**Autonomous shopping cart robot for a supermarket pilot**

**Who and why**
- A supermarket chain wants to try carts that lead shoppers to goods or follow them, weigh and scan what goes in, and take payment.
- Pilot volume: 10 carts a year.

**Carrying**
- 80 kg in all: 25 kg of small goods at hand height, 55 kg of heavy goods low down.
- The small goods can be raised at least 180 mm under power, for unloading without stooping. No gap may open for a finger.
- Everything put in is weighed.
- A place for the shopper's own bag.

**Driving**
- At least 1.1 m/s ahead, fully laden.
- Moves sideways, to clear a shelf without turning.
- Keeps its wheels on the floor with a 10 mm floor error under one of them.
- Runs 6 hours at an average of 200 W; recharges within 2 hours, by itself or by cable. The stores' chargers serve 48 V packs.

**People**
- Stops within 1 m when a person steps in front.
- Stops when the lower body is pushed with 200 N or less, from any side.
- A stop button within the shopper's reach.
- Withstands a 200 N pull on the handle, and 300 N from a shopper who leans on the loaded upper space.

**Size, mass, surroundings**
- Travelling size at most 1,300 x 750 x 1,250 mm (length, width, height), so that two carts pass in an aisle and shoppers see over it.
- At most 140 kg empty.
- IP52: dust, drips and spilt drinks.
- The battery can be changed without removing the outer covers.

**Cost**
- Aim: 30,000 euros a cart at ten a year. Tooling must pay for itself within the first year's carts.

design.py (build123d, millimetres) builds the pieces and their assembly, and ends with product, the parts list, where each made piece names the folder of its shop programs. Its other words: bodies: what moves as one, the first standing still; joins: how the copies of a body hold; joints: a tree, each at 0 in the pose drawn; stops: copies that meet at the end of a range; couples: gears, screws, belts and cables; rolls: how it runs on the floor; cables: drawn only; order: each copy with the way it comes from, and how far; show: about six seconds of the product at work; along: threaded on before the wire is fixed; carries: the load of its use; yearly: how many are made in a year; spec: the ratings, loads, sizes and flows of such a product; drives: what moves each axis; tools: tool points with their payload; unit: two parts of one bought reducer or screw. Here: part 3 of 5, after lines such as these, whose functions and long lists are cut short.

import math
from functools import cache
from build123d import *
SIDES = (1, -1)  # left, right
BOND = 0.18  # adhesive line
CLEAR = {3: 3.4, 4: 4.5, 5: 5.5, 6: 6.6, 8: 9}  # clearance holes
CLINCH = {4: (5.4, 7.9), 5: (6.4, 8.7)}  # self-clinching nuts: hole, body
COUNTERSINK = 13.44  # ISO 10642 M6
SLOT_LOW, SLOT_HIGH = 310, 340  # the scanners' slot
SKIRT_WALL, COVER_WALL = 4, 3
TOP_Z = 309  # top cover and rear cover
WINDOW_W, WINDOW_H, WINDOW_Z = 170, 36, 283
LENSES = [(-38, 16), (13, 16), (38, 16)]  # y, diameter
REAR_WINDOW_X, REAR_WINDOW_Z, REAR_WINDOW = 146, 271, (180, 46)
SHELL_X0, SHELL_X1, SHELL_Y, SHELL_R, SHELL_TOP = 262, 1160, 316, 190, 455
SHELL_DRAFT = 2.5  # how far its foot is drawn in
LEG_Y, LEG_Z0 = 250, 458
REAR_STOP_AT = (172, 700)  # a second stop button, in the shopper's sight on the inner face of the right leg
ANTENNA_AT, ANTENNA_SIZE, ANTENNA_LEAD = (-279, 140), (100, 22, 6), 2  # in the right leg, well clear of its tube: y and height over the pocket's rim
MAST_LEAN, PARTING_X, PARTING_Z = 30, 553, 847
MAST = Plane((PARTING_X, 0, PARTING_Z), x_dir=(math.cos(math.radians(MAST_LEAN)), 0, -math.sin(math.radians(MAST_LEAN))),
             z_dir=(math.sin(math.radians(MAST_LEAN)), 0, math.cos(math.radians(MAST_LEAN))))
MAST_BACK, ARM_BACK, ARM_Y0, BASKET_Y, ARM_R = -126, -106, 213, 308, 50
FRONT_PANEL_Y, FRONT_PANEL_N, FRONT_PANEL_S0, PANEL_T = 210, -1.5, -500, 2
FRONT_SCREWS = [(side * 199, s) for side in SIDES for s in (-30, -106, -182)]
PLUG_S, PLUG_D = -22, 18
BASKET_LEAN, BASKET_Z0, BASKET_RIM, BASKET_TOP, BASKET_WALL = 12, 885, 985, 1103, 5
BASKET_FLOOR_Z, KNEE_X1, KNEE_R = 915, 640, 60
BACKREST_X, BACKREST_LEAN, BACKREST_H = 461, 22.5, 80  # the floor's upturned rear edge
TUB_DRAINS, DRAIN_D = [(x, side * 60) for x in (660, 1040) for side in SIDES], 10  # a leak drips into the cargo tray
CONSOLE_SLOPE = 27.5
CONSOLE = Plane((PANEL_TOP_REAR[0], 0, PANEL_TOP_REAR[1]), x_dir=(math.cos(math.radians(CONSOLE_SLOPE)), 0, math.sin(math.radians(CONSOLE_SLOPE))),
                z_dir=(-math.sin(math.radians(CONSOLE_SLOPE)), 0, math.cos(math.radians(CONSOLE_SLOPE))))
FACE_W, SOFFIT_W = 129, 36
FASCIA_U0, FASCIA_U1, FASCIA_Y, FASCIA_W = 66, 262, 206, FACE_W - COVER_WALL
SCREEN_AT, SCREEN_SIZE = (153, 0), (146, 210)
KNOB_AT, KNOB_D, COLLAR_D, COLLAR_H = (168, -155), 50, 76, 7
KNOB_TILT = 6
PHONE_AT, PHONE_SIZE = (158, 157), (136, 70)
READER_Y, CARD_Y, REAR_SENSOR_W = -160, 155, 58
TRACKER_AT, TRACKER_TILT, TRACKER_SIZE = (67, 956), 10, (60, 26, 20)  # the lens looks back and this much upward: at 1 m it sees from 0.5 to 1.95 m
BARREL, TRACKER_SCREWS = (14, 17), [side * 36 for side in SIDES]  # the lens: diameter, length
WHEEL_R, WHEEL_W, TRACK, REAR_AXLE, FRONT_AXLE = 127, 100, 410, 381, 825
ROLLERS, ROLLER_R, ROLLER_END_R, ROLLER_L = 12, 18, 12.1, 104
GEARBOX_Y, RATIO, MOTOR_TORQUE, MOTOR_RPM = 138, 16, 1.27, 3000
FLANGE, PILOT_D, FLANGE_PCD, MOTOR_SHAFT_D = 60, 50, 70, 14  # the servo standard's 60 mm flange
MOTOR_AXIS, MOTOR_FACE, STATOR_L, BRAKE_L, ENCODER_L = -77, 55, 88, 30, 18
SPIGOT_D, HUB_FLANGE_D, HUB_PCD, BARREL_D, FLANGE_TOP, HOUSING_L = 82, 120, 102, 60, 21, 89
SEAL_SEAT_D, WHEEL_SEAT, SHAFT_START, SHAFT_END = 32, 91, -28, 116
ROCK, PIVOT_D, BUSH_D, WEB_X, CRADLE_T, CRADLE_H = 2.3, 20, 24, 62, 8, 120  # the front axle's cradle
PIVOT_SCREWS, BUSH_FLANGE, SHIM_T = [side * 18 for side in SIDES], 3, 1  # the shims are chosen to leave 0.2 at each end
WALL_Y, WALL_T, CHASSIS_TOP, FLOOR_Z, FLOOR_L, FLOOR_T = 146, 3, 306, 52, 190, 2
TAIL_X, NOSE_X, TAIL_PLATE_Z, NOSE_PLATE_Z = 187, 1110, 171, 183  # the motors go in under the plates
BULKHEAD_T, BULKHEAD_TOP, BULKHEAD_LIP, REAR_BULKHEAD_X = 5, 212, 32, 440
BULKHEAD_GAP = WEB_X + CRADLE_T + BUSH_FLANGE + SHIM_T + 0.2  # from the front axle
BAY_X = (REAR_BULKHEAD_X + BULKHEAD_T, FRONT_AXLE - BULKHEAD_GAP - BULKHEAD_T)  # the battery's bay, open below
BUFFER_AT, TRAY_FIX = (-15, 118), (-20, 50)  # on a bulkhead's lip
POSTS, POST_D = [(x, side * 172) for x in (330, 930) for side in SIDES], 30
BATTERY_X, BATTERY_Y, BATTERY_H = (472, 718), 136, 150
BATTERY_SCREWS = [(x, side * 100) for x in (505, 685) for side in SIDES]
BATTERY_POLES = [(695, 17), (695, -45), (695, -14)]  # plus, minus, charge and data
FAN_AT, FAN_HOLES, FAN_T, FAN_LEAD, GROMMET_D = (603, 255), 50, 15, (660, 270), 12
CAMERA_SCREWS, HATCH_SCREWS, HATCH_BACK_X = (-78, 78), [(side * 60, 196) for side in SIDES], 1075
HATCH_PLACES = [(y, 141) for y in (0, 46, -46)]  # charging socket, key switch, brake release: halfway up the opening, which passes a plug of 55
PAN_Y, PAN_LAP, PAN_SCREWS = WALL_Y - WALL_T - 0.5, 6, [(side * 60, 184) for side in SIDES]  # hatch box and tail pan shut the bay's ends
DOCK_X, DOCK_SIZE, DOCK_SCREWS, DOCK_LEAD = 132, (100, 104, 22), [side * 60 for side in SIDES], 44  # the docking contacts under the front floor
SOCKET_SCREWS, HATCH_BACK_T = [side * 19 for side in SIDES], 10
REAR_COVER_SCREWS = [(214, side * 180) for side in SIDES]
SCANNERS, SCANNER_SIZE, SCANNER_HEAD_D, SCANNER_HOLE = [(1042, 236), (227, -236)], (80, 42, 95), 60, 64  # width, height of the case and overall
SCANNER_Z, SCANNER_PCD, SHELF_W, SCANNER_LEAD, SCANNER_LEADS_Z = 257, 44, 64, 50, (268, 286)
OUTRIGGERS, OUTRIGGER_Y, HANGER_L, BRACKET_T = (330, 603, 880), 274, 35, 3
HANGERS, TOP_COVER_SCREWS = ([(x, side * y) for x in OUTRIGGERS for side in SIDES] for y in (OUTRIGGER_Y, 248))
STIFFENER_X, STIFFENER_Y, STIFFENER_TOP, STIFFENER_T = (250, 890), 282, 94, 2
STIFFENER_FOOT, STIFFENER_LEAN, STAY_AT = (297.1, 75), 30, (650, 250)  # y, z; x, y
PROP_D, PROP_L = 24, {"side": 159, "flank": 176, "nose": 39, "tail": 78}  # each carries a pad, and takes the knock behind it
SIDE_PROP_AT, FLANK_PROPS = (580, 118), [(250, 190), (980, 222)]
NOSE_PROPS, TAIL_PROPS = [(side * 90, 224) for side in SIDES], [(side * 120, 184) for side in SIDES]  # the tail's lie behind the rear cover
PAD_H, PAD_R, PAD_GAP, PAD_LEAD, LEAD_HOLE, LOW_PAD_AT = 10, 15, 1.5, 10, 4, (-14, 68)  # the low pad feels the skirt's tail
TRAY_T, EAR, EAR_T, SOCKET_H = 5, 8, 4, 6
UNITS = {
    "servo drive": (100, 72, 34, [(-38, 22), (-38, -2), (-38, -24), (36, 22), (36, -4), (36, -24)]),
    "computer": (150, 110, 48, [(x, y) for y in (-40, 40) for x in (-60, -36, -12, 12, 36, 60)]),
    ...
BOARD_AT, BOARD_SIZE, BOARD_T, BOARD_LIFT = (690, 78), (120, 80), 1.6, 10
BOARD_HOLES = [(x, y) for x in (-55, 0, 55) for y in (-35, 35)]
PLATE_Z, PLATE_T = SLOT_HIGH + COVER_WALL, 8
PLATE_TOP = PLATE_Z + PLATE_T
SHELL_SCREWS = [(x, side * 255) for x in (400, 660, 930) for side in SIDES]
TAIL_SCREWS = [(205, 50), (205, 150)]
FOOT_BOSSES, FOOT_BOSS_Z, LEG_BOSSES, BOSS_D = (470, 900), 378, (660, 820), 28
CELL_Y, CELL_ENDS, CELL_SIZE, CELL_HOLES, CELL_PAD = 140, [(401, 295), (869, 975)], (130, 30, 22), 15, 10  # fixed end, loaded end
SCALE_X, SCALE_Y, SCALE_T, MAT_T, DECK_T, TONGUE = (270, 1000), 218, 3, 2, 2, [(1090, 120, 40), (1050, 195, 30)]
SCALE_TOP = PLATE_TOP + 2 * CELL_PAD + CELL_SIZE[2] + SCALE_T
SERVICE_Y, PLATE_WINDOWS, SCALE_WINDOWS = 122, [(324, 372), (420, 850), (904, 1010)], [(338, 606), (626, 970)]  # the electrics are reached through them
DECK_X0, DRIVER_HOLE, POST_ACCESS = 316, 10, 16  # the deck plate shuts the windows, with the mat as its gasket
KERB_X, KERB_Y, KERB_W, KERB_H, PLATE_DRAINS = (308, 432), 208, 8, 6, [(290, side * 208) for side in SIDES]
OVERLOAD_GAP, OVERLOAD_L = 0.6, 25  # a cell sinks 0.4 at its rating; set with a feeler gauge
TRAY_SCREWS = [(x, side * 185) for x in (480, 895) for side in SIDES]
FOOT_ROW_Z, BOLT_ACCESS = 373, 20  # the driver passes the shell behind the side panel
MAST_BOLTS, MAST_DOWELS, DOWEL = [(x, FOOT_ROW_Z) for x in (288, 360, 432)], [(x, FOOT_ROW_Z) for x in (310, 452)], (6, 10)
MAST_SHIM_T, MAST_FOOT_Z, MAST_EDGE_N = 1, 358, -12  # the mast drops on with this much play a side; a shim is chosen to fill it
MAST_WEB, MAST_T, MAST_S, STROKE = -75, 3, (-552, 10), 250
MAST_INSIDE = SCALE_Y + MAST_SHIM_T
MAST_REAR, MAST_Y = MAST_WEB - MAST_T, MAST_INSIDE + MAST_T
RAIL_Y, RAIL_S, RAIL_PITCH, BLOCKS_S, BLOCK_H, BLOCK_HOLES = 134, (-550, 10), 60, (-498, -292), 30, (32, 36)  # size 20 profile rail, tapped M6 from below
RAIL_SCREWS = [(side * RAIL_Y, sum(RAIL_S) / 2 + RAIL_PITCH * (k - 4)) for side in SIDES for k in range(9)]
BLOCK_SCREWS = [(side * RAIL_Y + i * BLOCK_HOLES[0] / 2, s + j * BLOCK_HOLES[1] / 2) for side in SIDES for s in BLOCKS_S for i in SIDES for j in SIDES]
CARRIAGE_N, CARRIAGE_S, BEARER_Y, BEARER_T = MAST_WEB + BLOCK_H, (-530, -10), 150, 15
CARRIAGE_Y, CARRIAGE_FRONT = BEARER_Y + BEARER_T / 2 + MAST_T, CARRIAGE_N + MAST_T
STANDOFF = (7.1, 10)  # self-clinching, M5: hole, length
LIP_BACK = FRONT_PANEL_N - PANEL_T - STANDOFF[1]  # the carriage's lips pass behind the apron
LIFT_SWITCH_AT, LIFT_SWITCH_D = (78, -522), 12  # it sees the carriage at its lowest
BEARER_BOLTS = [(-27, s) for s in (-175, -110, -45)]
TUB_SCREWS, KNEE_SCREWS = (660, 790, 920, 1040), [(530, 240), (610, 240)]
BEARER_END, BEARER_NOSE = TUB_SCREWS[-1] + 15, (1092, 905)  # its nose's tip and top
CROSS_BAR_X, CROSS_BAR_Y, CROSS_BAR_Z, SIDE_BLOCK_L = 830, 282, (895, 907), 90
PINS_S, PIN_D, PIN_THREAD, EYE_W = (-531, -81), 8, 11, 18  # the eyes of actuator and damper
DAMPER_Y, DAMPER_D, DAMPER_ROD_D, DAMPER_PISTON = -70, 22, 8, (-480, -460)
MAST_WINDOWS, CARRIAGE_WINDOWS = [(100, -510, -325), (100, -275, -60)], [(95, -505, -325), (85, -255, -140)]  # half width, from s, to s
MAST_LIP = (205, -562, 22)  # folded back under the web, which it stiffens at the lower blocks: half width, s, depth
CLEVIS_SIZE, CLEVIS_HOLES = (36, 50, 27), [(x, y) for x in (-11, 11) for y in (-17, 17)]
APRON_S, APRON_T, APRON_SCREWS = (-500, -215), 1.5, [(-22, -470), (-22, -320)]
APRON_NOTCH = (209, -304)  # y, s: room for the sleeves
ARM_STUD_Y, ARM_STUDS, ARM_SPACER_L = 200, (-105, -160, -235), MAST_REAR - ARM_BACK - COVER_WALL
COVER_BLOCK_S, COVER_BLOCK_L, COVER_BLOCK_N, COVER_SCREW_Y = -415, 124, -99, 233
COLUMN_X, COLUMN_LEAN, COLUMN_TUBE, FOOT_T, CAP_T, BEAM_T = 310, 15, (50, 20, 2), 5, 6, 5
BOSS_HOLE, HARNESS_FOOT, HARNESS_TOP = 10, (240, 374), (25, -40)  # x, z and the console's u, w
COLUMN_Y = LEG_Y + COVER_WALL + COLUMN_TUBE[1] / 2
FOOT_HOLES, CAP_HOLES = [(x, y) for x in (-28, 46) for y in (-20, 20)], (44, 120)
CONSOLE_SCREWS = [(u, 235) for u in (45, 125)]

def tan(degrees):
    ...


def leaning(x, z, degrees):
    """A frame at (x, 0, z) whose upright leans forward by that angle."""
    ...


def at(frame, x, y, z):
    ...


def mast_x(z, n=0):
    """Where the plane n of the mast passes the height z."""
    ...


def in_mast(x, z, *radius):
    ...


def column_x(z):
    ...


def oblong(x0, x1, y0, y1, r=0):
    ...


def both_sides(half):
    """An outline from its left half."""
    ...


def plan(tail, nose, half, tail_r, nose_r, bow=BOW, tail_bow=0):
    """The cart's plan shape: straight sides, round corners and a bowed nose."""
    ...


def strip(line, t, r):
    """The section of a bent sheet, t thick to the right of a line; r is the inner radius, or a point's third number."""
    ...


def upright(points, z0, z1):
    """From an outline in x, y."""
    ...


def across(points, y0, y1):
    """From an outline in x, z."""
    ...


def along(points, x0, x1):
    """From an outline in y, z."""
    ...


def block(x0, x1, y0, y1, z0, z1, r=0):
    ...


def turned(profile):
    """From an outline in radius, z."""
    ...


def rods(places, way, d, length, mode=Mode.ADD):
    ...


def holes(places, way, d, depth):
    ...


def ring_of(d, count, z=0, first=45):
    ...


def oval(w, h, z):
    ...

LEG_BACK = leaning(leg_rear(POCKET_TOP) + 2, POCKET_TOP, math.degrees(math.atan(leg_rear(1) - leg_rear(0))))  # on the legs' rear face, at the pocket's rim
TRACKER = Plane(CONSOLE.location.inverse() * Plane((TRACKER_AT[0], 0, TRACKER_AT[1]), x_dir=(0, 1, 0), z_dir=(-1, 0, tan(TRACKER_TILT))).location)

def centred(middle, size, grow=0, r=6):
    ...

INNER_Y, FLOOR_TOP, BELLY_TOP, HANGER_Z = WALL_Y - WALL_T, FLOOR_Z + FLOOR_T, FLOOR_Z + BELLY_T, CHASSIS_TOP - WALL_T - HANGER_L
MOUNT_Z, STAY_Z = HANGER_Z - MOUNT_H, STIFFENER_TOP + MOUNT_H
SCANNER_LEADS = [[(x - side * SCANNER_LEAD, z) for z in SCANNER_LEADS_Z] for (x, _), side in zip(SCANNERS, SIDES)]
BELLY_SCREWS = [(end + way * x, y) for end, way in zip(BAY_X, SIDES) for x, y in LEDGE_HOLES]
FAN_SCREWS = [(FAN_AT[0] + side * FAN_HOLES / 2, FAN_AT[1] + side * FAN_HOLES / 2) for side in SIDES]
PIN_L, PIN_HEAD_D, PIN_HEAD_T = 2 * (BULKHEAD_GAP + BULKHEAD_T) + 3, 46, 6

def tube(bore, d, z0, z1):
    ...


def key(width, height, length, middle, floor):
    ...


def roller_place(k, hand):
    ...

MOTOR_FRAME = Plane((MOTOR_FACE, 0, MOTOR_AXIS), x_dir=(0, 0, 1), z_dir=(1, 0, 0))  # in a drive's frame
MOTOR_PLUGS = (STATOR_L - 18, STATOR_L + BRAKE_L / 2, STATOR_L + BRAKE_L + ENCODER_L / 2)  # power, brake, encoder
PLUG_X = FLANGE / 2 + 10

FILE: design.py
def make_motor_rotor():
    r, tail = MOTOR_SHAFT_D / 2, STATOR_L + BRAKE_L + ENCODER_L - 5
    with BuildPart() as part:
        add(turned([(0, -30), (r - 0.5, -30), (r, -29.5), (r, 14), (15, 14), (15, STATOR_L - 14), (r, STATOR_L - 14), (r, STATOR_L - 1), (4, STATOR_L - 1), (4, tail), (0, tail)]))
        add(key(5, 5, 20, -17, r - 3))
    return part.part


def motor_tail(d, z0, z1, plug, bore_end):
    with BuildPart() as part:
        rods([(0, 0, z0)], (0, 0, 1), d, z1 - z0)
        rods([(0, 0, plug)], (1, 0, 0), 12, PLUG_X)
        holes([(0, 0, z0)], (0, 0, 1), 8.4, bore_end - z0)
    return part.part


def make_motor_brake():
    return motor_tail(FLANGE - 2, STATOR_L, STATOR_L + BRAKE_L, MOTOR_PLUGS[1], STATOR_L + BRAKE_L)


def make_motor_encoder():
    end = STATOR_L + BRAKE_L + ENCODER_L
    return motor_tail(FLANGE - 8, STATOR_L + BRAKE_L, end, MOTOR_PLUGS[2], end - 3)


# ---------------------------------------------------------------- electrics

def placed(x, y, z, turn=0, frame=Plane.XY):
    return Plane(frame.location * Pos(x, y, z) * Rot(0, 0, turn))


RACK_Z, BEAM_TOP = BULKHEAD_TOP + TRAY_T, SOFFIT_W + BEAM_T
ON_RACK = {
    "servo drive": [placed(x, side * y, RACK_Z, turn) for x, y, turn in ((378, 62, 90), (838, 98, 180)) for side in SIDES],
    "computer": [placed(520, 78, RACK_Z)], "router": [placed(480, -105, RACK_Z)], "converter 24": [placed(590, -104, RACK_Z)],
    "converter 12": [placed(708, -104, RACK_Z)], "safety relay": [placed(493, -30, RACK_Z)], "bus block": [placed(605, -30, RACK_Z)],
    "contactor": [placed(810, -20, RACK_Z)], "fuse holder": [placed(810, 26, RACK_Z)], "key fuse": [placed(748, -12, RACK_Z, 90)],
    "precharge unit": [placed(480, 8, RACK_Z)], "charge relay": [placed(556, 8, RACK_Z), placed(945, -83, RACK_Z, 180)], "charge fuse": [placed(626, 8, RACK_Z)],
    "release unit": [placed(942, 0, RACK_Z, 90)], "inertial unit": [placed(312, 0, RACK_Z, 90)],
    "lift driver": [placed(952, 98, RACK_Z)], "pad block": [placed(952, -111, RACK_Z)]}
ON_BEAM = {
    "barcode reader": [placed(47, READER_Y, BEAM_TOP, 90, CONSOLE)],
    "card reader": [placed(47, CARD_Y, BEAM_TOP, 90, CONSOLE)], "console hub": [placed(108, 0, BEAM_TOP, 90, CONSOLE)],
    "speaker": [placed(112, -125, BEAM_TOP, 90, CONSOLE)], "microphone": [placed(112, 125, BEAM_TOP, 90, CONSOLE)]}
ON_PLATE = {"weighing unit": [placed(875, 0, PLATE_TOP, 90)]}
UNIT_PLACES = ON_RACK | ON_BEAM | ON_PLATE


def ears(name):
    length, width = UNITS[name][:2]
    return [(side * (length + EAR) / 2, side * width / 4) for side in SIDES]


def ear_holes(group):
    return [at(place, x, y, 0) for name, places in group.items() for place in places for x, y in ears(name)]


def socket(name, k, copy=0):
    return at(UNIT_PLACES[name][copy], *UNITS[name][3][k], UNITS[name][2] + SOCKET_H)


def unit(name, fins=0, lens=0):
    length, width, height, sockets = UNITS[name]
    with BuildPart() as part:
        add(block(-length / 2 - EAR, length / 2 + EAR, -width / 2, width / 2, 0, EAR_T, 2))
        add(block(-length / 2, length / 2, -width / 2, width / 2, EAR_T, height, 2))
        if fins:
            with Locations((0, 0, height)), GridLocations(0, 6, 1, fins):
                Box(length * 0.45, 3, 10, mode=Mode.SUBTRACT)
        if lens:
            holes([(0, width / 2, REAR_SENSOR_W - BEAM_TOP)], (0, -1, 0), lens, 2)
        with Locations(*[(x, y, height + SOCKET_H / 2) for x, y in sockets]):
            Box(12, 12, SOCKET_H)
        holes([(x, y, 0) for x, y in ears(name)], (0, 0, 1), CLEAR[3], EAR_T)
    return part.part


def make_electronics_tray():
    z, front = BULKHEAD_TOP, FRONT_AXLE + BULKHEAD_GAP + BULKHEAD_T
    wing = [(925, 52, 6), (925, 70, 6), (1002, 70, 6), (1002, 126, 6), (front, 126, 6)]  # the front motors' cables rise beside it
    with BuildPart() as part:
        add(upright(both_sides([(978, 52, 6), *wing, (front, INNER_Y - 4, 6), (338, INNER_Y - 4, 6), (338, 34, 6), (290, 34, 6)]), z, RACK_Z))
        add(block(662, 730, -68, 35, z, RACK_Z, 8), mode=Mode.SUBTRACT)  # finger room round the battery's plugs
        holes([(x, y, z) for x, y, _ in ear_holes(ON_RACK)] + [(BOARD_AT[0] + x, BOARD_AT[1] + y, z) for x, y in BOARD_HOLES], (0, 0, 1), 3, TRAY_T)
        holes([at(frame, TRAY_FIX[0], side * TRAY_FIX[1], z) for frame in BULKHEADS for side in SIDES], (0, 0, 1), CLEAR[5], TRAY_T)
        holes([at(frame, BUFFER_AT[0], side * BUFFER_AT[1], z) for frame in BULKHEADS[1:] for side in SIDES], (0, 0, 1), 8, TRAY_T)
    return part.part


BULKHEADS = [placed(REAR_BULKHEAD_X, 0, 0), placed(FRONT_AXLE - BULKHEAD_GAP, 0, 0, 180), placed(FRONT_AXLE + BULKHEAD_GAP, 0, 0)]
BOARD = placed(*BOARD_AT, RACK_Z + BOARD_LIFT)


def make_io_board():
    with BuildPart() as part:
        add(upright(centred((0, 0), BOARD_SIZE, r=0), 0, BOARD_T))
        holes([(x, y, 0) for x, y in BOARD_HOLES], (0, 0, 1), 3.2, BOARD_T)
    return part.part


def make_battery():
    top = BELLY_TOP + BATTERY_H
    with BuildPart() as part:
        add(across(oblong(*BATTERY_X, BELLY_TOP, top, 8), -BATTERY_Y, BATTERY_Y))
        chamfer([e for f in part.faces().filter_by(Plane.XZ) for e in f.edges()], 6)
        rods([(x, y, top) for x, y in BATTERY_POLES], (0, 0, 1), 18, 14)
        holes([(x, y, BELLY_TOP) for x, y in BATTERY_SCREWS], (0, 0, 1), 6, 14)
    return part.part


def make_fan():
    with BuildPart() as part:
        add(block(-30, 30, -30, 30, 0, FAN_T, 4))
        holes([(0, 0, 0)], (0, 0, 1), 56, FAN_T)
        rods([(0, 0, 1)], (0, 0, 1), 26, FAN_T - 1)
        with Locations((0, 0, FAN_T - 1.5)), PolarLocations(20, 4):
            Box(20, 3, 3)
        add(tube(38, 42, FAN_T - 3, FAN_T))  # finger guard
        with Locations((0, 0, 6)), PolarLocations(19, 7):
            Box(15, 12, 1, rotation=(35, 0, 0))
        holes(ring_of(FAN_HOLES * math.sqrt(2), 4), (0, 0, 1), CLEAR[4], FAN_T)
    return part.part


def make_grommet():
    return turned([(3.5, -2), (8, -2, 1), (8, 0), (GROMMET_D / 2, 0), (GROMMET_D / 2, WALL_T), (8, WALL_T), (8, WALL_T + 2, 1), (3.5, WALL_T + 2)])


def make_depth_camera():
    """Its back lies on x = 0 and it looks along x."""
    with BuildPart() as part:
        add(along(oval(140, 30, 0), 0, 36))
        add(along(oblong(-84, 84, -7, 7, 3), 0, 3))
        for y, d in LENSES:  # the lenses stand close behind their holes
            rods([(36, y, 0)], (1, 0, 0), d - 4, 5)
        holes([(0, y, 0) for y in CAMERA_SCREWS], (1, 0, 0), CLEAR[4], 3)
    return part.part


def make_tracking_camera():
    """It looks along z from z = 0."""
    width, height, depth = TRACKER_SIZE
    with BuildPart() as part:
        rods([(0, 0, 0)], (0, 0, -1), *BARREL)
        add(upright(centred((0, 0), (width, height), r=3), -BARREL[1] - depth, -BARREL[1]))
        add(upright(centred((0, 0), (2 * TRACKER_SCREWS[0] + 10, 12), r=3), -BARREL[1] - 3, -BARREL[1]))
        holes([(x, 0, -BARREL[1]) for x in TRACKER_SCREWS], (0, 0, -1), 3.1, 3)
    return part.part


def make_docking_contacts():
    """It hangs under z = 0. The charger's tongue runs in under the nose and lifts its sprung contacts against the strips."""
    length, width, height = DOCK_SIZE
    with BuildPart() as part:
        add(across([(-length / 2, 0), (length / 2 + 4, 0), (length / 2 + 4, -8), (length / 2 - 20, 2 - height), (-length / 2, 2 - height)], -width / 2, width / 2))
        add(upright(centred((0, 0), (24, 2 * DOCK_SCREWS[0] + 16), r=4), -EAR_T, 0))
        for y, w in ((-32, 28), (0, 12), (32, 28)):  # plus, pilot, minus
            add(block(4 - length / 2, length / 2 - 24, y - w / 2, y + w / 2, -height, 2 - height, 3))
        rods([(DOCK_LEAD, 0, 0)], (0, 0, 1), 12, 10)
        holes([(0, y, 0) for y in DOCK_SCREWS], (0, 0, -1), CLEAR[5], EAR_T)
    return part.part


def make_lift_switch():
    """Its collar stands on z = 0, and its face 2 short of the carriage."""
    with BuildPart() as part:
        rods([(0, 0, BLOCK_H - 2)], (0, 0, -1), LIFT_SWITCH_D, BLOCK_H + 18)
        add(hexagon(17, 0, 4))
    return part.part


SCANNER_FEET = ring_of(SCANNER_PCD, 2)


def make_scanner():
    """The smallest class with a safety rating, 80 x 80 x 95. It looks along x, and its leads leave the flat back."""
    (width, case, height), r = SCANNER_SIZE, SCANNER_HEAD_D / 2
    low, high = SLOT_LOW - SCANNER_Z + 2, SLOT_HIGH - SCANNER_Z - 1
    with BuildPart() as part:
        add(upright(both_sides([(width / 2, width / 2, width / 2 - 1), (-width / 2, width / 2, 6)]), 0, case))
        add(turned([(0, case), (r, case), (r, low), (r - 5, low), (r - 1, high), (r, high), (r, height, 3), (0, height)]))
        holes(SCANNER_FEET, (0, 0, 1), 5, 8)
    return part.part


def panel_unit(front):
    """A flange on z = 0 with its body behind it."""
    with BuildPart() as part:
        add(block(-24, 24, -15, 15, 0, 3, 5))
        rods([(0, 0, -38)], (0, 0, 1), 24, 38)
        add(front)
        holes([(x, 0, 0) for x in SOCKET_SCREWS], (0, 0, 1), 3.7, 3)
    return part.part


def make_charging_socket():
    return panel_unit(tube(20, 26, 3, 12))


def make_key_switch():
    return panel_unit(block(-2, 2, -10, 10, 3, 20, 1))


def make_release_switch():
    return panel_unit(tube(6, 20, 3, 9))


def glazed(size, depth):
    """A unit whose face fills a window of the fascia; its rim is bonded on from below."""
    with BuildPart() as part:
        add(upright(centred((0, 0), size), 0, 2.6))
        add(upright(centred((0, 0), size, 3), -depth, 0))
    return part.part


def make_touchscreen():
    with BuildPart() as part:
        add(glazed(SCREEN_SIZE, 16))
        add(upright(centred((0, 0), SCREEN_SIZE, -9, 11), 2.2, 3), mode=Mode.SUBTRACT)
    return part.part


def make_phone_charger():
    return glazed(PHONE_SIZE, 9)


def make_joystick_base():
    r = KNOB_D / 2 + 3
    with BuildPart() as part:
        add(turned([(0, -18), (r + 4, -18), (r + 4, 0), (r, 0), (r, 4), (r - 2, 6), (3.03 + 6 * tan(KNOB_TILT), 6), (3.03, 0), (0, 0)]))
        Sphere(5.05, mode=Mode.SUBTRACT)
    return part.part


def make_joystick_knob():
    r = KNOB_D / 2
    with BuildPart() as part:
        add(turned([(0, 0), (3, 0), (3, 7), (r, 9), (r, 11), (r - 2, 15, 6), (r - 0.5, 18), (r - 1.5, 18.5), (r, 19), (r, 21.5, 2), (r - 2, 24), (0, 22.5)]))
        Sphere(5)
    return part.part


def make_stop_button():
    return turned([(0, -34), (10, -34), (10, -14), (11, -14), (11, 0), (17, 0), (17, 3), (15, 3), (15, 8, 3), (0, 9)])

def make_rear_stop_button():
    return turned([(0, -34), (10, -34), (10, -14), (11, -14), (11, 0), (15, 0), (15, 8), (9, 8), (9, 18), (20, 18), (20, 28, 6), (0, 31)])


def hexagon(flats, z0, z1):
    return upright([p[:2] for p in ring_of(flats / math.cos(math.pi / 6), 6, first=0)], z0, z1)


def nut(d, flats, height):
    with BuildPart() as part:
        add(hexagon(flats, 0, height))
        holes([(0, 0, 0)], (0, 0, 1), d, height)
    return part.part


def hex_spacer(d, flats, length, stud=0):
    """It stands on z = 0, with a stud below or a thread at each end."""
    with BuildPart() as part:
        add(hexagon(flats, 0, length))
        holes([(0, 0, length)], (0, 0, -1), d, min(3 * d, length - 2))
        rods([(0, 0, 0)], (0, 0, -1 if stud else 1), d, stud or 3 * d, Mode.ADD if stud else Mode.SUBTRACT)
    return part.part


# ---------------------------------------------------------------- upper plate and scale

FOOT_SCREWS = [(COLUMN_X + x, side * COLUMN_Y + y) for side in SIDES for x, y in FOOT_HOLES]
CELL_SCREWS = [[(ends[k], side * CELL_Y + j * CELL_HOLES / 2) for ends in CELL_ENDS for side in SIDES for j in SIDES] for k in (0, 1)]
OVERLOAD_STOPS = [(ends[1], side * CELL_Y) for ends in CELL_ENDS for side in SIDES]


def make_upper_plate():
    tab = lambda x: [(x + 30, 200, 10), (x + 16, 270, 10), (x - 16, 270, 10), (x - 30, 200, 10)]
    edge = [(1040, 200, 20), *tab(SHELL_SCREWS[4][0]), *tab(SHELL_SCREWS[2][0]), (435, 200, 10), (415, 298, 10), (266, 298, 5), (266, 200, 5), (183, 200, 10)]
    with BuildPart() as part:
        add(upright(both_sides(edge), PLATE_Z, PLATE_TOP))
        for window in PLATE_WINDOWS:
            add(block(*window, -SERVICE_Y, SERVICE_Y, PLATE_Z, PLATE_TOP, 10), mode=Mode.SUBTRACT)
        through = lambda places, d: holes([(p[0], p[1], PLATE_Z) for p in places], (0, 0, 1), d, PLATE_T)
        through(POSTS, CLEAR[8])
        bars = [(a[1], b[0]) for a, b in zip(PLATE_WINDOWS, PLATE_WINDOWS[1:])]
        through([p for p in ear_holes(ON_RACK) if any(x0 < p[0] < x1 for x0, x1 in bars)], DRIVER_HOLE)
        through(PLATE_DRAINS, DRAIN_D)
        through(CELL_SCREWS[0], CLEAR[6])
        through(FOOT_SCREWS + OVERLOAD_STOPS, 6)
        through(SHELL_SCREWS + [(x, side * y) for x, y in TAIL_SCREWS for side in SIDES], 4)
        through(ear_holes(ON_PLATE), 3)
    return part.part


def make_kerb():
    """What runs down the mast stops at it, short of the windows, and leaves by the drains into the wheel wells."""
    x0, x1 = KERB_X
    with BuildPart() as part:
        add(upright(strip([(x1, -KERB_Y), (x0, -KERB_Y), (x0, KERB_Y), (x1, KERB_Y)], KERB_W, 6), PLATE_TOP, PLATE_TOP + KERB_H))
    return part.part


def make_load_cell():
    length, width, height = CELL_SIZE
    reach = abs(CELL_ENDS[0][0] - CELL_ENDS[0][1]) / 2
    with BuildPart() as part:
        add(block(-length / 2, length / 2, -width / 2, width / 2, 0, height))
        holes([(x, -width / 2, height / 2) for x in (-14, 14)], (0, 1, 0), 17, width)
        add(block(-14, 14, -width / 2, width / 2, 7, height - 7), mode=Mode.SUBTRACT)
        holes([(i * reach, j * CELL_HOLES / 2, 0) for i in SIDES for j in SIDES], (0, 0, 1), 6, height)
    return part.part


def make_cell_pad():
    with BuildPart() as part:
        add(block(-13, 13, -19, 19, 0, CELL_PAD, 3))
        holes([(0, j * CELL_HOLES / 2, 0) for j in SIDES], (0, 0, 1), CLEAR[6], CELL_PAD)
    return part.part


def make_scale_frame():
    """It carries tray and mast, and touches nothing fixed but the load cells."""
    (x0, x1), low = SCALE_X, PLATE_TOP + 6
    with BuildPart() as part:
        add(along(strip([(-SCALE_Y, low), (-SCALE_Y, SCALE_TOP), (SCALE_Y, SCALE_TOP), (SCALE_Y, low)], SCALE_T, 3), x0, x1))
        add(upright(both_sides([*TONGUE, (x1 - 5, TONGUE[1][1])]), SCALE_TOP - SCALE_T, SCALE_TOP))
        for window in SCALE_WINDOWS:
            add(block(*window, -SERVICE_Y, SERVICE_Y, SCALE_TOP - SCALE_T, SCALE_TOP, 20), mode=Mode.SUBTRACT)
        for places, d in ((CELL_SCREWS[1], CLEAR[6]), (TRAY_SCREWS, CLINCH[5][0]), (POSTS, POST_ACCESS)):
            holes([(x, y, SCALE_TOP) for x, y in places], (0, 0, -1), d, SCALE_T)
        holes([(x, -SCALE_Y, z) for x, z in MAST_BOLTS], (0, 1, 0), CLEAR[8], 2 * SCALE_Y)
        holes([(x, -SCALE_Y, z) for x, z in MAST_DOWELS], (0, 1, 0), DOWEL[0], 2 * SCALE_Y)
    return part.part


def make_overload_screw():
    with BuildPart() as part:
        add(turned([(0, -OVERLOAD_L), (2.4, -OVERLOAD_L), (3, 0.6 - OVERLOAD_L), (3, 0), (0, 0)]))
        add(hexagon(3, -3.5, 0), mode=Mode.SUBTRACT)
    return part.part


def deck_layer(z, t):
    with BuildPart() as part:
        add(upright(both_sides([*TONGUE, (SCALE_X[1], TONGUE[1][1]), (SCALE_X[1], SCALE_Y - 6), (DECK_X0, SCALE_Y - 6, 15)]), z, z + t))
        holes([(x, y, z) for x, y in CELL_SCREWS[1][4:]], (0, 0, 1), 12, t)
        holes([(x, y, z) for x, y in TRAY_SCREWS], (0, 0, 1), CLEAR[6], t)
    return part.part


def make_damping_mat():
    with BuildPart() as part:
        add(deck_layer(SCALE_TOP, MAT_T))
        for window in SCALE_WINDOWS:
            add(block(*window, -SERVICE_Y, SERVICE_Y, SCALE_TOP, SCALE_TOP + MAT_T, 20), mode=Mode.SUBTRACT)
    return part.part


def make_deck_plate():
    """It carries the tray's floor across the service windows, and comes off with it."""
    return deck_layer(SCALE_TOP + MAT_T, DECK_T)


# ---------------------------------------------------------------- lift (in the mast's frame)

def clevis_screws(s):
    return [(middle + y, s + x) for middle in (0, DAMPER_Y) for x, y in CLEVIS_HOLES]


def make_mast():
    """Its feet drop onto two dowels a side: the rear one places it, and both set its lean."""
    rear, y, (s0, s1), z, lip = MAST_REAR, MAST_Y, MAST_S, MAST_FOOT_Z, MAST_EDGE_N
    (x0, _), (x1, _), seat, half = *MAST_DOWELS, FOOT_ROW_Z + DOWEL[0] / 2, DOWEL[0] / 2 + 0.2
    foot = [(262, 397, 5), (262, z, 5), (x0 - half - 3, z), (x0 - half, z + 5), (x0 - half, seat, 1.5), (x0 + half, seat, 1.5), (x0 + half, z + 5), (x0 + half + 3, z),
            (x1 - 6, z, 3), (x1 - 6, seat, 1.5), (x1 + 8, seat, 2), (x1 + 8, SCALE_TOP, 5), (370, SCALE_TOP, 15)]
    edge = [(rear, s0), (-62, s0), *[in_mast(*p) for p in foot], in_mast(mast_x(480, lip), 480, 20), in_mast(mast_x(PARTING_Z - 4, lip), PARTING_Z - 4, 3), (-62, s1), (rear, s1)]
    with BuildPart() as part:
        add(upright(strip([(170, -y), (rear, -y), (rear, y), (170, y)], MAST_T, MAST_T), s0 - 40, s1 + 40))
        add(across(edge, -300, 300), mode=Mode.INTERSECT)
        add(across(strip([(MAST_WEB - MAST_LIP[2], MAST_LIP[1] + MAST_T), (rear, MAST_LIP[1] + MAST_T), (rear, s0)], MAST_T, MAST_T), -MAST_LIP[0], MAST_LIP[0]))
        for window in MAST_WINDOWS:
            add(along(oblong(-window[0], *window, 12), rear, MAST_WEB), mode=Mode.SUBTRACT)
        web = lambda places, d: holes([(rear, *p) for p in places], (1, 0, 0), d, MAST_T)
        web(RAIL_SCREWS, CLEAR[6])
        web([LIFT_SWITCH_AT], LIFT_SWITCH_D + 0.5)
        web(clevis_screws(PINS_S[0]), CLEAR[5])
        web([(side * ARM_STUD_Y, s) for side in SIDES for s in ARM_STUDS], CLINCH[4][0])
        holes([(n, -y, s) for n, s in [in_mast(*p) for p in MAST_BOLTS]], (0, 1, 0), CLEAR[8], 2 * y)
        holes([(n, -y, s) for n, s in APRON_SCREWS], (0, 1, 0), CLEAR[4], 2 * y)
    return part.part


def make_mast_shim():
    """A fork that slides in from the front, past the dowels."""
    x0, x1, half = MAST_BOLTS[0][0] - 12, MAST_DOWELS[1][0] + 6, CLEAR[8] / 2
    with BuildPart() as part:
        add(upright(both_sides([(x1 + 14, 15, 3), (x0, 15, 3), (x0, half, 3), (x1, half, 4)]), 0, MAST_SHIM_T))
    return part.part


def make_dowel():
    r, length = DOWEL[0] / 2, DOWEL[1]
    return turned([(0, 0), (r - 0.6, 0), (r, 0.6), (r, length - 0.6), (r - 0.6, length), (0, length)])


def make_rail():
    with BuildPart() as part:
        add(upright(both_sides([(17.5, 9), (15, 10), (12, 7.5), (7, 7.5), (5, 10), (0, 10)]), *RAIL_S))
        for end, way in zip(RAIL_S, SIDES):  # a stop at each end keeps the blocks on it when the actuator is out
            add(block(3, 22, -15, 15, *sorted((end + way, end + 10 * way)), 2))
        holes([(0, 0, s) for y, s in RAIL_SCREWS if y > 0], (1, 0, 0), 6, 10)
    return part.part


def make_rail_block():
    with BuildPart() as part:
        add(block(4.6, BLOCK_H, -22, 22, -26, 26, 1))
        add(block(5, BLOCK_H - 1, -21, 21, -38.7, 38.7, 1))
        add(upright(both_sides([(17.55, 9.05), (15, 10.06), (12, 7.56), (7, 7.56), (5, 10.06), (0, 10.06)]), -40, 40), mode=Mode.SUBTRACT)
        holes([(BLOCK_H, i * BLOCK_HOLES[0] / 2, j * BLOCK_HOLES[1] / 2) for i in SIDES for j in SIDES], (-1, 0, 0), 5, 6)
    return part.part


def make_carriage():
    """A hat section over its whole length, which bears a shopper who leans on the laden basket."""
    y, (s0, s1), heel = CARRIAGE_Y, CARRIAGE_S, LIP_BACK - 7
    line = both_sides([(LIP_BACK, 1 - FRONT_PANEL_Y), (LIP_BACK, -y), (CARRIAGE_N, -y)])
    with BuildPart() as part:
        add(upright(strip(line, MAST_T, MAST_T), s0, s1))
        add(across([(CARRIAGE_N, s0), (-30, s0), (heel, s0 + 15), (heel, s0 + 30, 2), (0, s0 + 30), (0, s1), (CARRIAGE_N, s1)], -300, 300), mode=Mode.INTERSECT)
        for window in CARRIAGE_WINDOWS:
            add(along(oblong(-window[0], *window, 15), CARRIAGE_N, CARRIAGE_FRONT), mode=Mode.SUBTRACT)
        holes([(CARRIAGE_N, *p) for p in BLOCK_SCREWS + clevis_screws(PINS_S[1])], (1, 0, 0), CLEAR[5], MAST_T)
        holes([(LIP_BACK, *p) for p in FRONT_SCREWS], (1, 0, 0), STANDOFF[0], MAST_T)
        holes([(n, -y, s) for n, s in BEARER_BOLTS], (0, 1, 0), CLEAR[6], 2 * y)
    return part.part


def make_clevis():
    """It stands on z = 0; x lies along the actuator."""
    length, width, height = CLEVIS_SIZE
    with BuildPart() as part:
        add(block(-length / 2, length / 2, -width / 2, width / 2, 0, height))
        add(block(-length, length, -EYE_W / 2 - 0.1, EYE_W / 2 + 0.1, 3, height), mode=Mode.SUBTRACT)
        holes([(0, -width / 2, BLOCK_H / 2)], (0, 1, 0), PIN_D, width)
        holes([(x, y, 0) for x, y in CLEVIS_HOLES], (0, 0, 1), 5, 13)
        holes([(x, y, 0) for x, y in CLEVIS_HOLES], (0, 0, 1), 4.2, height)
    return part.part


def make_clevis_pin():
    """A shoulder screw, ISO 7379: its nut seats on the shoulder and doesn't squeeze the fork."""
    r, length = PIN_D / 2 - 0.01, CLEVIS_SIZE[1]
    with BuildPart() as part:
        add(turned([(0, -5.5), (6.5, -5.5), (6.5, 0), (r, 0), (r, length), (3, length), (3, length + PIN_THREAD), (0, length + PIN_THREAD)]))
        add(hexagon(4, -5.5, -2.2), mode=Mode.SUBTRACT)
    return part.part


def make_lock_nut():
    with BuildPart() as part:
        add(nut(6, 10, 5.2))
        add(turned([(3, 5.2), (4.7, 5.2), (4.7, 6.3), (4, 7), (3, 7)]))
    return part.part


ACTUATOR_N, NUT_S = MAST_WEB + BLOCK_H / 2, (-430, -400)
ACTUATOR_LEAD = (ACTUATOR_N - 28, -18, PINS_S[0] + 50)


def eye(s, toward):
    rods([(0, -EYE_W / 2, s)], (0, 1, 0), 20, EYE_W)
    add(block(-8, 8, -EYE_W / 2, EYE_W / 2, *sorted((s, s + toward * 26))))
    holes([(0, -EYE_W / 2, s)], (0, 1, 0), PIN_D + 0.05, EYE_W)


def make_actuator_body():
    s = PINS_S[0]
    with BuildPart() as part:
        eye(s, 1)
        add(block(-40, 13, -18, 62, s + 24, s + 78, 10))
        rods([(-20, 42, s + 78)], (0, 0, 1), 36, 105)
        add(block(-13, 13, -17, 17, s + 78, PINS_S[1] - 34, 8))
        holes([(0, 0, NUT_S[0])], (0, 0, 1), 23, NUT_S[1] - NUT_S[0] + STROKE)
        holes([(0, 0, NUT_S[1])], (0, 0, 1), 20.1, 400)
    return part.part


def make_actuator_rod():
    with BuildPart() as part:
        eye(PINS_S[1], -1)
        add(turned([(0, NUT_S[0]), (11.4, NUT_S[0]), (11.4, NUT_S[1]), (10, NUT_S[1]), (10, PINS_S[1] - 22), (0, PINS_S[1] - 22)]))
    return part.part


def make_damper_body():
    """It lets the basket rise freely. Let go, the basket sinks at 25 mm/s empty and 60 laden."""
    s, end = PINS_S[0], DAMPER_PISTON[1] + STROKE + 10
    with BuildPart() as part:
        eye(s, 1)
        rods([(0, 0, s + 24)], (0, 0, 1), DAMPER_D, end + 30 - s - 24)
        holes([(0, 0, DAMPER_PISTON[0] - 10)], (0, 0, 1), DAMPER_D - 4, end - DAMPER_PISTON[0] + 10)
        holes([(0, 0, end)], (0, 0, 1), DAMPER_ROD_D + 0.1, 30)
    return part.part


def make_damper_rod():
    (s0, s1), r, piston = DAMPER_PISTON, DAMPER_ROD_D / 2, DAMPER_D / 2 - 2.1
    with BuildPart() as part:
        eye(PINS_S[1], -1)
        add(turned([(0, s0), (piston, s0), (piston, s1), (r, s1), (r, PINS_S[1] - 22), (0, PINS_S[1] - 22)]))
    return part.part


def make_apron():
    """Closes the mast where the front panel leaves it on its way up."""
    y = MAST_INSIDE
    with BuildPart() as part:
        add(upright(strip([(-35, y), (-5.5, y), (-5.5, -y), (-35, -y)], APRON_T, APRON_T), *APRON_S))
        for side in SIDES:
            add(along(oblong(side * APRON_NOTCH[0], side * 240, APRON_NOTCH[1], 0, 2), -40, 0), mode=Mode.SUBTRACT)
        holes([(n, -y, s) for n, s in APRON_SCREWS], (0, 1, 0), CLINCH[4][0], 2 * y)
    return part.part


def make_bearer():
    """One of the two knees that carry the basket, in the cart's frame."""
    z0, foot, (tip, top) = BASKET_Z0 + COVER_WALL, BEARER_BOLTS[0][1] - 15, BEARER_NOSE
    edge = [at(MAST, -38, 0, foot)[::2] + (5,), at(MAST, -8, 0, foot)[::2] + (5,), (mast_x(z0, -8), z0, KNEE_R + 6), (tip - 22, z0, 20), (tip, z0 + 9, 3),
            (tip, top, 3), (BEARER_END, top, 2), (BEARER_END, BASKET_FLOOR_Z, 3), (512, BASKET_FLOOR_Z, 5), at(MAST, -38, 0, 8)[::2] + (20,)]
    with BuildPart() as part:
        add(across(edge, -BEARER_T / 2, BEARER_T / 2))
        holes([at(MAST, n, -BEARER_T / 2, s) for n, s in BEARER_BOLTS], (0, 1, 0), 6, BEARER_T)
        holes([(x, 0, z0) for x in TUB_SCREWS], (0, 0, 1), 4, BASKET_FLOOR_Z - z0)
        add(across(oblong(CROSS_BAR_X - 11, CROSS_BAR_X + 11, CROSS_BAR_Z[0] - BOND, CROSS_BAR_Z[1] + BOND, 3), -BEARER_T, BEARER_T), mode=Mode.SUBTRACT)
    return part.part


def make_cross_bar():
    """It is bonded through both bearers, at half their height; its mitred ends clear the tub's round edges."""
    y, (z0, z1) = CROSS_BAR_Y, CROSS_BAR_Z
    with BuildPart() as part:
        add(along([(-y, z1), (z1 - z0 - y, z0), (y + z0 - z1, z0), (y, z1)], -BEARER_T / 2, BEARER_T / 2))
    return part.part


def make_basket_floor():
    z, x0, backrest = BASKET_FLOOR_Z, BACKREST_X, leaning(BACKREST_X, BASKET_FLOOR_Z, BACKREST_LEAN)
    bow, corner, _, *_ = plan(x0, 1113, 288, 0, 172)
    with BuildPart() as part:
        add(across(strip([(1130, z), (x0, z), at(backrest, 0, 0, BACKREST_H)[::2]], PANEL_T, 3), -300, 300))
        add(upright(both_sides([bow, corner, (x0 + 37, corner[1], 8), (x0 + 37, ARM_Y0 - 2, 3), (440, ARM_Y0 - 2)]), z, z + BACKREST_H), mode=Mode.INTERSECT)
        fillet([e for e in part.edges() if e.length < 2 * PANEL_T and e.center().Z > z + BACKREST_H * backrest.z_dir.Z - PANEL_T], 35)
        holes([(x, side * BEARER_Y, z) for x in TUB_SCREWS for side in SIDES], (0, 0, 1), CLEAR[4], PANEL_T)
        holes([(x, side * y, z) for x, y in KNEE_SCREWS for side in SIDES], (0, 0, 1), 3.8, PANEL_T)
    return part.part


# ---------------------------------------------------------------- column

COLUMN = leaning(column_x(PLATE_TOP + FOOT_T), PLATE_TOP + FOOT_T, -COLUMN_LEAN)
COLUMN_L = (SOFFIT_W - CAP_T - CONSOLE.to_local_coords(COLUMN.origin).Z) / COLUMN.z_dir.dot(CONSOLE.z_dir)
COLUMN_HOLES = [(z - COLUMN.origin.Z) / COLUMN.z_dir.Z for z in LEG_BOSSES]


def make_column_tube():
    depth, width, wall = COLUMN_TUBE
    with BuildPart() as part:
        add(upright(centred((0, 0), (depth, width), r=2 * wall), -20, COLUMN_L + 20))
        add(upright(centred((0, 0), (depth, width), -wall, 2 * wall), -20, COLUMN_L + 20), mode=Mode.SUBTRACT)
        low, high = depth * tan(COLUMN_LEAN), depth * tan(CONSOLE_SLOPE - COLUMN_LEAN)
        add(across([(-depth, low), (depth, -low), (depth, COLUMN_L + high), (-depth, COLUMN_L - high)], -width, width), mode=Mode.INTERSECT)
        holes([(0, -width / 2, z) for z in COLUMN_HOLES], (0, 1, 0), BOSS_HOLE, width)
    return part.part


def make_column_foot():
    with BuildPart() as part:
        add(block(-38, 56, -29, 29, 0, FOOT_T, 5))
        holes([(x, y, 0) for x, y in FOOT_HOLES], (0, 0, 1), CLEAR[6], FOOT_T)
        holes([(0, 0, 0)], (0, 0, 1), 8, FOOT_T)  # vent
    return part.part


def make_column_cap():
    with BuildPart() as part:
        add(block(CAP_HOLES[0] - 10, CAP_HOLES[1] + 10, -COLUMN_TUBE[1] / 2, COLUMN_TUBE[1] / 2, -CAP_T, 0, 2))
        holes([(u, 0, 0) for u in CAP_HOLES], (0, 0, -1), 6, CAP_T)
    return part.part


def make_cable_clip():
    with BuildPart() as part:
        add(block(-10, 10, -7, 7, 0, 23))
        add(along(oblong(-5, 5, 1.5, 21, 3), -10, 10), mode=Mode.SUBTRACT)
    return part.part


def make_antenna():
    length, width, height = ANTENNA_SIZE
    return block(-length / 2, length / 2, -width / 2, width / 2, 0, height, 4)


def make_console_beam():
    """Joins the two columns, closes the console from below and carries its electrics."""
    local = lambda p: (*tuple(CONSOLE.to_local_coords(Vector(p)))[:2], SOFFIT_W)
    with BuildPart() as part:
        add(upright(both_sides([(150, 222, 4), (130, 274, 4), (34, 274, 3), (34, 250, 3), (16, 250, 3)]), SOFFIT_W, BEAM_TOP))
        through = lambda places, d: holes([(p[0], p[1], SOFFIT_W) for p in places], (0, 0, 1), d, BEAM_T)
        through([(u, side * COLUMN_Y) for u in CAP_HOLES for side in SIDES], CLEAR[6])
        through([(u, side * y) for u, y in CONSOLE_SCREWS for side in SIDES], 4.5)
        through([local(p) for p in ear_holes(ON_BEAM)], 3)
        u, y, _ = local(ON_BEAM["speaker"][0].origin)
        through([(u, y), *[(u + a, y + b) for a, b, _ in ring_of(26, 6)], local(ON_BEAM["microphone"][0].origin)], 6.5)
    return part.part


# ---------------------------------------------------------------- standard parts

HEADS = {  # diameter and height by thread
    "ISO4762": {3: (5.5, 3), 4: (7, 4), 5: (8.5, 5), 6: (10, 6), 8: (13, 8)}, "ISO7380": {4: (7.6, 2.2), 5: (9.5, 2.75), 6: (10.5, 3.3)},
    "TAPPING": {2.9: (5.5, 2.4), 3.5: (6.6, 2.9), 4.2: (8, 3.5), 4.8: (9.1, 4)}, "ISO10642": {6: (COUNTERSINK, (COUNTERSINK - 6) / 2)}}


def screw_size(name):
    standard, size = name.split()
    return standard, *map(float, size.lstrip("M").split("x"))


@cache
def screw(name):
    standard, d, length = screw_size(name)
    r, h = HEADS[standard][d][0] / 2, HEADS[standard][d][1]
    tip = [(0, -length), (0.1 * d, -length), (d / 2, 0.8 * d - length)] if standard == "TAPPING" else [(0, -length), (0.38 * d, -length), (d / 2, 0.12 * d - length)]
    crown = {"ISO4762": [(r, 0.9 * h), (0.9 * r, h)], "ISO7380": [(r, 0.15 * h), (0.85 * r, 0.5 * h), (0.45 * r, h)], "TAPPING": [(r, 0.58 * h), (0.65 * r, h)]}.get(standard, [])
    top = h if crown else 0  # a countersunk head lies in the work
    with BuildPart() as part:
        add(turned([*tip, (d / 2, top - h), (r, 0), *crown, (0, top)]))
        add(hexagon(0.75 * d if standard == "ISO4762" else 0.6 * d, top - 0.55 * h, top), mode=Mode.SUBTRACT)
    return part.part


def disc(d, height):
    return turned([(0, 0), (d / 2, 0), (d / 2, height), (0, height)])


def flanged_nut(d, shank, depth, body, height):
    """Its shank goes down into a hole in a sheet."""
    return turned([(d / 2, -depth), (shank / 2, -depth), (shank / 2, 0), (body / 2, 0), (body / 2, height), (d / 2, height)])


def clinch_nut(d):
    return flanged_nut(d, CLINCH[d][0], 0.9, CLINCH[d][1], 2)


def make_hole_plug():
    r = PLUG_D / 2
    return turned([(0, 1.5), (r + 1, 1.5), (r + 2, 0), (r, 0), (r, -2), (r + 0.3, -2.3), (r - 0.3, -6), (r - 0.9, -6), (r - 0.9, 0), (0, 0)])


# ---------------------------------------------------------------- where the copies stand

UP, DOWN, FORWARD, BACK = Vector(0, 0, 1), Vector(0, 0, -1), Vector(1, 0, 0), Vector(-1, 0, 0)


def outward(y):
    return Vector(0, math.copysign(1, y), 0)


def facing(points, way, frame=Plane.XY):
    """A place at each point of a frame, with its z along that way; a way of 1 or -1 points out to the point's side, or in from it."""
    return [frame.location * Plane(p, z_dir=outward(p[1]) * way if way in SIDES else way).location for p in points]


def shifted(frames, *steps):
    return [frame.location * Pos(0, 0, z) for frame in frames for z in steps]


def on_each(frames, points, way=UP):
    return [place for frame in frames for place in facing(points, way, frame)]


def spread(piece, places):
    return [(place.location if isinstance(place, Plane) else place) * piece for place in places]


STATIONS = [(x, way, side) for x, way in ((REAR_AXLE, -1), (FRONT_AXLE, 1)) for side in SIDES]
WHEEL_NAMES = ["rear left", "rear right", "front left", "front right"]
DRIVES = [Plane((x, side * GEARBOX_Y, WHEEL_R), x_dir=(way, 0, 0), z_dir=(0, side, 0)) for x, way, side in STATIONS]
MOTORS = [Plane(at(drive, *MOTOR_FRAME.origin), x_dir=UP, z_dir=drive.x_dir) for drive in DRIVES]
WHEELS, HANDS = shifted(DRIVES, TRACK / 2 - GEARBOX_Y), [-way * side for _, way, side in STATIONS]
ROLLER_PLACES = [place * roller_place(k, hand) for place, hand in zip(WHEELS, HANDS) for k in range(ROLLERS)]
CRADLE = [Plane((FRONT_AXLE, 0, WHEEL_R), x_dir=(way, 0, 0), z_dir=UP) for way in SIDES]
PIVOT = Plane((FRONT_AXLE + BULKHEAD_GAP + BULKHEAD_T, 0, WHEEL_R), x_dir=UP, z_dir=BACK)
FLOORS, LEDGES = ([placed(x, 0, 0, turn) for x, turn in zip(BAY_X, turns)] for turns in ((180, 0), (0, 180)))
CAMERAS = [placed(NOSE_X, 0, WINDOW_Z), placed(TAIL_X, 0, REAR_WINDOW_Z, 180)]
SCANNER_PLACES = [placed(x, y, SCANNER_Z, 135 - 90 * side) for (x, y), side in zip(SCANNERS, SIDES)]
REAR_STOP = Plane((REAR_STOP_AT[0], -LEG_Y, REAR_STOP_AT[1]), x_dir=COLUMN.z_dir, z_dir=(0, 1, 0))
ANTENNA = Plane(at(LEG_BACK, COVER_WALL, *ANTENNA_AT), x_dir=LEG_BACK.z_dir, z_dir=LEG_BACK.x_dir)
FANS = [Plane((FAN_AT[0], side * WALL_Y, FAN_AT[1]), x_dir=FORWARD, z_dir=(0, side, 0)) for side in SIDES]
HATCH_UNITS = [Plane((HATCH_BACK_X + HATCH_BACK_T, y, z), x_dir=UP, z_dir=FORWARD) for y, z in HATCH_PLACES]
BRACKETS = [placed(x, 0, 0, 90 - 90 * side) for side in SIDES for x in OUTRIGGERS]
FOOT_BOSS_PLACES = [placed(x, 0, 0, 90 - 90 * side) for side in SIDES for x in FOOT_BOSSES]
LEG_BOSS_PLACES = [[placed(column_x(z), 0, 0, 90 - 90 * side) for side in SIDES] for z in LEG_BOSSES]
COVER_BLOCKS = [Plane(MAST.location * Pos(0, 0, COVER_BLOCK_S) * Rot(90 - 90 * side, 0, 0)) for side in SIDES]
DOCK = placed(DOCK_X, 0, FLOOR_Z, frame=FLOORS[1])
TRACKER_PLACE = Plane(CONSOLE.location * TRACKER.location)
LIFT_SWITCH = Plane(at(MAST, MAST_WEB, *LIFT_SWITCH_AT), x_dir=MAST.z_dir, z_dir=MAST.x_dir)
CELL_Z = PLATE_TOP + CELL_PAD
CELLS = [Pos(sum(ends) / 2, side * CELL_Y, CELL_Z) for ends in CELL_ENDS for side in SIDES]
CELL_PADS = [Pos(ends[k], side * CELL_Y, z) for k, z in enumerate((PLATE_TOP, CELL_Z + CELL_SIZE[2])) for ends in CELL_ENDS for side in SIDES]
CLEVISES = [Plane(at(MAST, n, y, s), x_dir=MAST.z_dir, z_dir=MAST.x_dir * way) for y in (0, DAMPER_Y) for n, s, way in zip((MAST_WEB, CARRIAGE_N), PINS_S, SIDES)]
PINS = [Plane(at(MAST, ACTUATOR_N, y - CLEVIS_SIZE[1] / 2, s), x_dir=MAST.x_dir, z_dir=(0, 1, 0)) for y in (0, DAMPER_Y) for s in PINS_S]
HARNESS = Vector(HARNESS_FOOT[0] - 1, LEG_Y + COVER_WALL, HARNESS_FOOT[1]), Vector(at(CONSOLE, HARNESS_TOP[0], LEG_Y + COVER_WALL, HARNESS_TOP[1]))
CABLE_CLIPS = [Plane(HARNESS[0] + (HARNESS[1] - HARNESS[0]) * part, x_dir=HARNESS[1] - HARNESS[0], z_dir=(0, 1, 0)) for part in (0.5, 0.85)]
ON_FASCIA = [CONSOLE.location * Pos(*middle, FASCIA_W) for middle in (SCREEN_AT, PHONE_AT, KNOB_AT)]
SHELL_TILT = SHELL_DRAFT / (SHELL_TOP + 10 - SLOT_HIGH)
SHELL_INSIDE = SHELL_Y - SHELL_DRAFT - COVER_WALL + (FOOT_BOSS_Z - PLATE_Z) * SHELL_TILT


def level(points, z):
    return [(p[0], p[1], z) for p in points]


def flanks(points, y):
    """Points in x, z on the left and the right side."""
    return [(x, side * y, z) for side in SIDES for x, z in points]


def at_depth(points, n):
    """Points in y, z on a frame's plane x = n."""
    return [(n, y, s) for y, s in points]


def ear_screws(group):
    return [p for name, places in group.items() for p in on_each(places, level(ears(name), EAR_T))]


def pointing(points, way=None):
    """Frames whose x is up and whose z lies along that way, or out to the point's side."""
    return [Plane(p, x_dir=UP, z_dir=way or outward(p[1])) for p in points]


PROPS = {"side": pointing(flanks([SIDE_PROP_AT], WALL_Y)), "flank": pointing(flanks(FLANK_PROPS, WALL_Y)),
         "nose": pointing(at_depth(NOSE_PROPS, NOSE_X), FORWARD), "tail": pointing(at_depth(TAIL_PROPS, TAIL_X), BACK)}
PAD_SEATS = [(place, PROP_L[name]) for name, places in PROPS.items() for place in places] + [(place, 0) for place in pointing([(TAIL_X - COVER_WALL, *LOW_PAD_AT)], BACK)]
STAYS = [(STAY_AT[0], side * STAY_AT[1]) for side in SIDES]
GROMMETS = [(x, side * INNER_Y, z) for side, leads in zip(SIDES, SCANNER_LEADS) for x, z in (FAN_LEAD, *leads)]
ARM_POINTS = [(side * ARM_STUD_Y, s) for side in SIDES for s in ARM_STUDS]
TUB_POINTS = [(x, side * BEARER_Y) for side in SIDES for x in TUB_SCREWS]

SCREWS = {
    "Rear housing screw": ("ISO4762 M8x16", on_each(DRIVES[:2], ring_of(HUB_PCD, 4, CRADLE_T - WALL_T), DOWN)),
    "Front housing screw": ("ISO4762 M8x20", on_each(DRIVES[2:], ring_of(HUB_PCD, 4), DOWN)),
    "Gearbox screw": ("ISO4762 M5x30", on_each(DRIVES, ring_of(FLANGE_PCD, 4, FLANGE_TOP))),
    "Motor screw": ("ISO4762 M4x16", on_each(MOTORS, ring_of(FLANGE_PCD, 4, 6))),
    "Wheel screw": ("ISO4762 M8x20", shifted(DRIVES, SHAFT_END + 5)),
    "Pivot screw": ("ISO4762 M5x12", on_each([PIVOT], [(x, 0, -PIN_HEAD_T) for x in PIVOT_SCREWS], DOWN)),
    "Battery screw": ("ISO10642 M6x16", facing(level(BATTERY_SCREWS, FLOOR_Z), DOWN)),
    "Belly screw": ("ISO10642 M6x12", facing(level(BELLY_SCREWS, FLOOR_Z), DOWN)),
    "Dock screw": ("ISO4762 M5x10", on_each([DOCK], [(0, y, -EAR_T) for y in DOCK_SCREWS], DOWN)),
    "Prop screw": ("TAPPING 4.8x19", on_each([place for places in PROPS.values() for place in places], [(0, 0, -WALL_T)], DOWN)),
    "Rack screw": ("ISO4762 M5x10", on_each(BULKHEADS, [(TRAY_FIX[0], side * TRAY_FIX[1], RACK_Z) for side in SIDES])),
    "Unit screw": ("ISO4762 M3x8", ear_screws(ON_RACK)),
    "Board screw": ("ISO4762 M3x6", on_each([BOARD], level(BOARD_HOLES, BOARD_T))),
    "Fan screw": ("ISO4762 M4x20", facing(flanks(FAN_SCREWS, WALL_Y + FAN_T), 1)),
    "Camera screw": ("ISO4762 M4x8", on_each(CAMERAS, [(3, y, 0) for y in CAMERA_SCREWS], FORWARD)),
    "Hatch box screw": ("ISO4762 M4x8", facing(at_depth(HATCH_SCREWS, NOSE_X + COVER_WALL), FORWARD)),
    "Tail pan screw": ("ISO4762 M4x8", facing(at_depth(PAN_SCREWS, TAIL_X - COVER_WALL), BACK)),
    "Socket screw": ("TAPPING 3.5x13", on_each(HATCH_UNITS, [(x, 0, 3) for x in SOCKET_SCREWS])),
    "Lower post screw": ("ISO4762 M8x16", facing(level(POSTS, CHASSIS_TOP - WALL_T), DOWN)),
    "Upper post screw": ("ISO4762 M8x20", facing(level(POSTS, PLATE_TOP), UP)),
    "Top cover screw": ("ISO7380 M4x10", facing(level(TOP_COVER_SCREWS, TOP_Z), UP)),
    "Hanger screw": ("ISO7380 M6x16", facing(level(HANGERS, CHASSIS_TOP), UP)),
    "Rear cover screw": ("ISO7380 M4x8", facing(level(REAR_COVER_SCREWS, TOP_Z), UP)),
    "Skirt screw": ("ISO4762 M6x8", facing(level(HANGERS, MOUNT_Z - BRACKET_T) + level(STAYS, STIFFENER_TOP - STIFFENER_T), DOWN)),
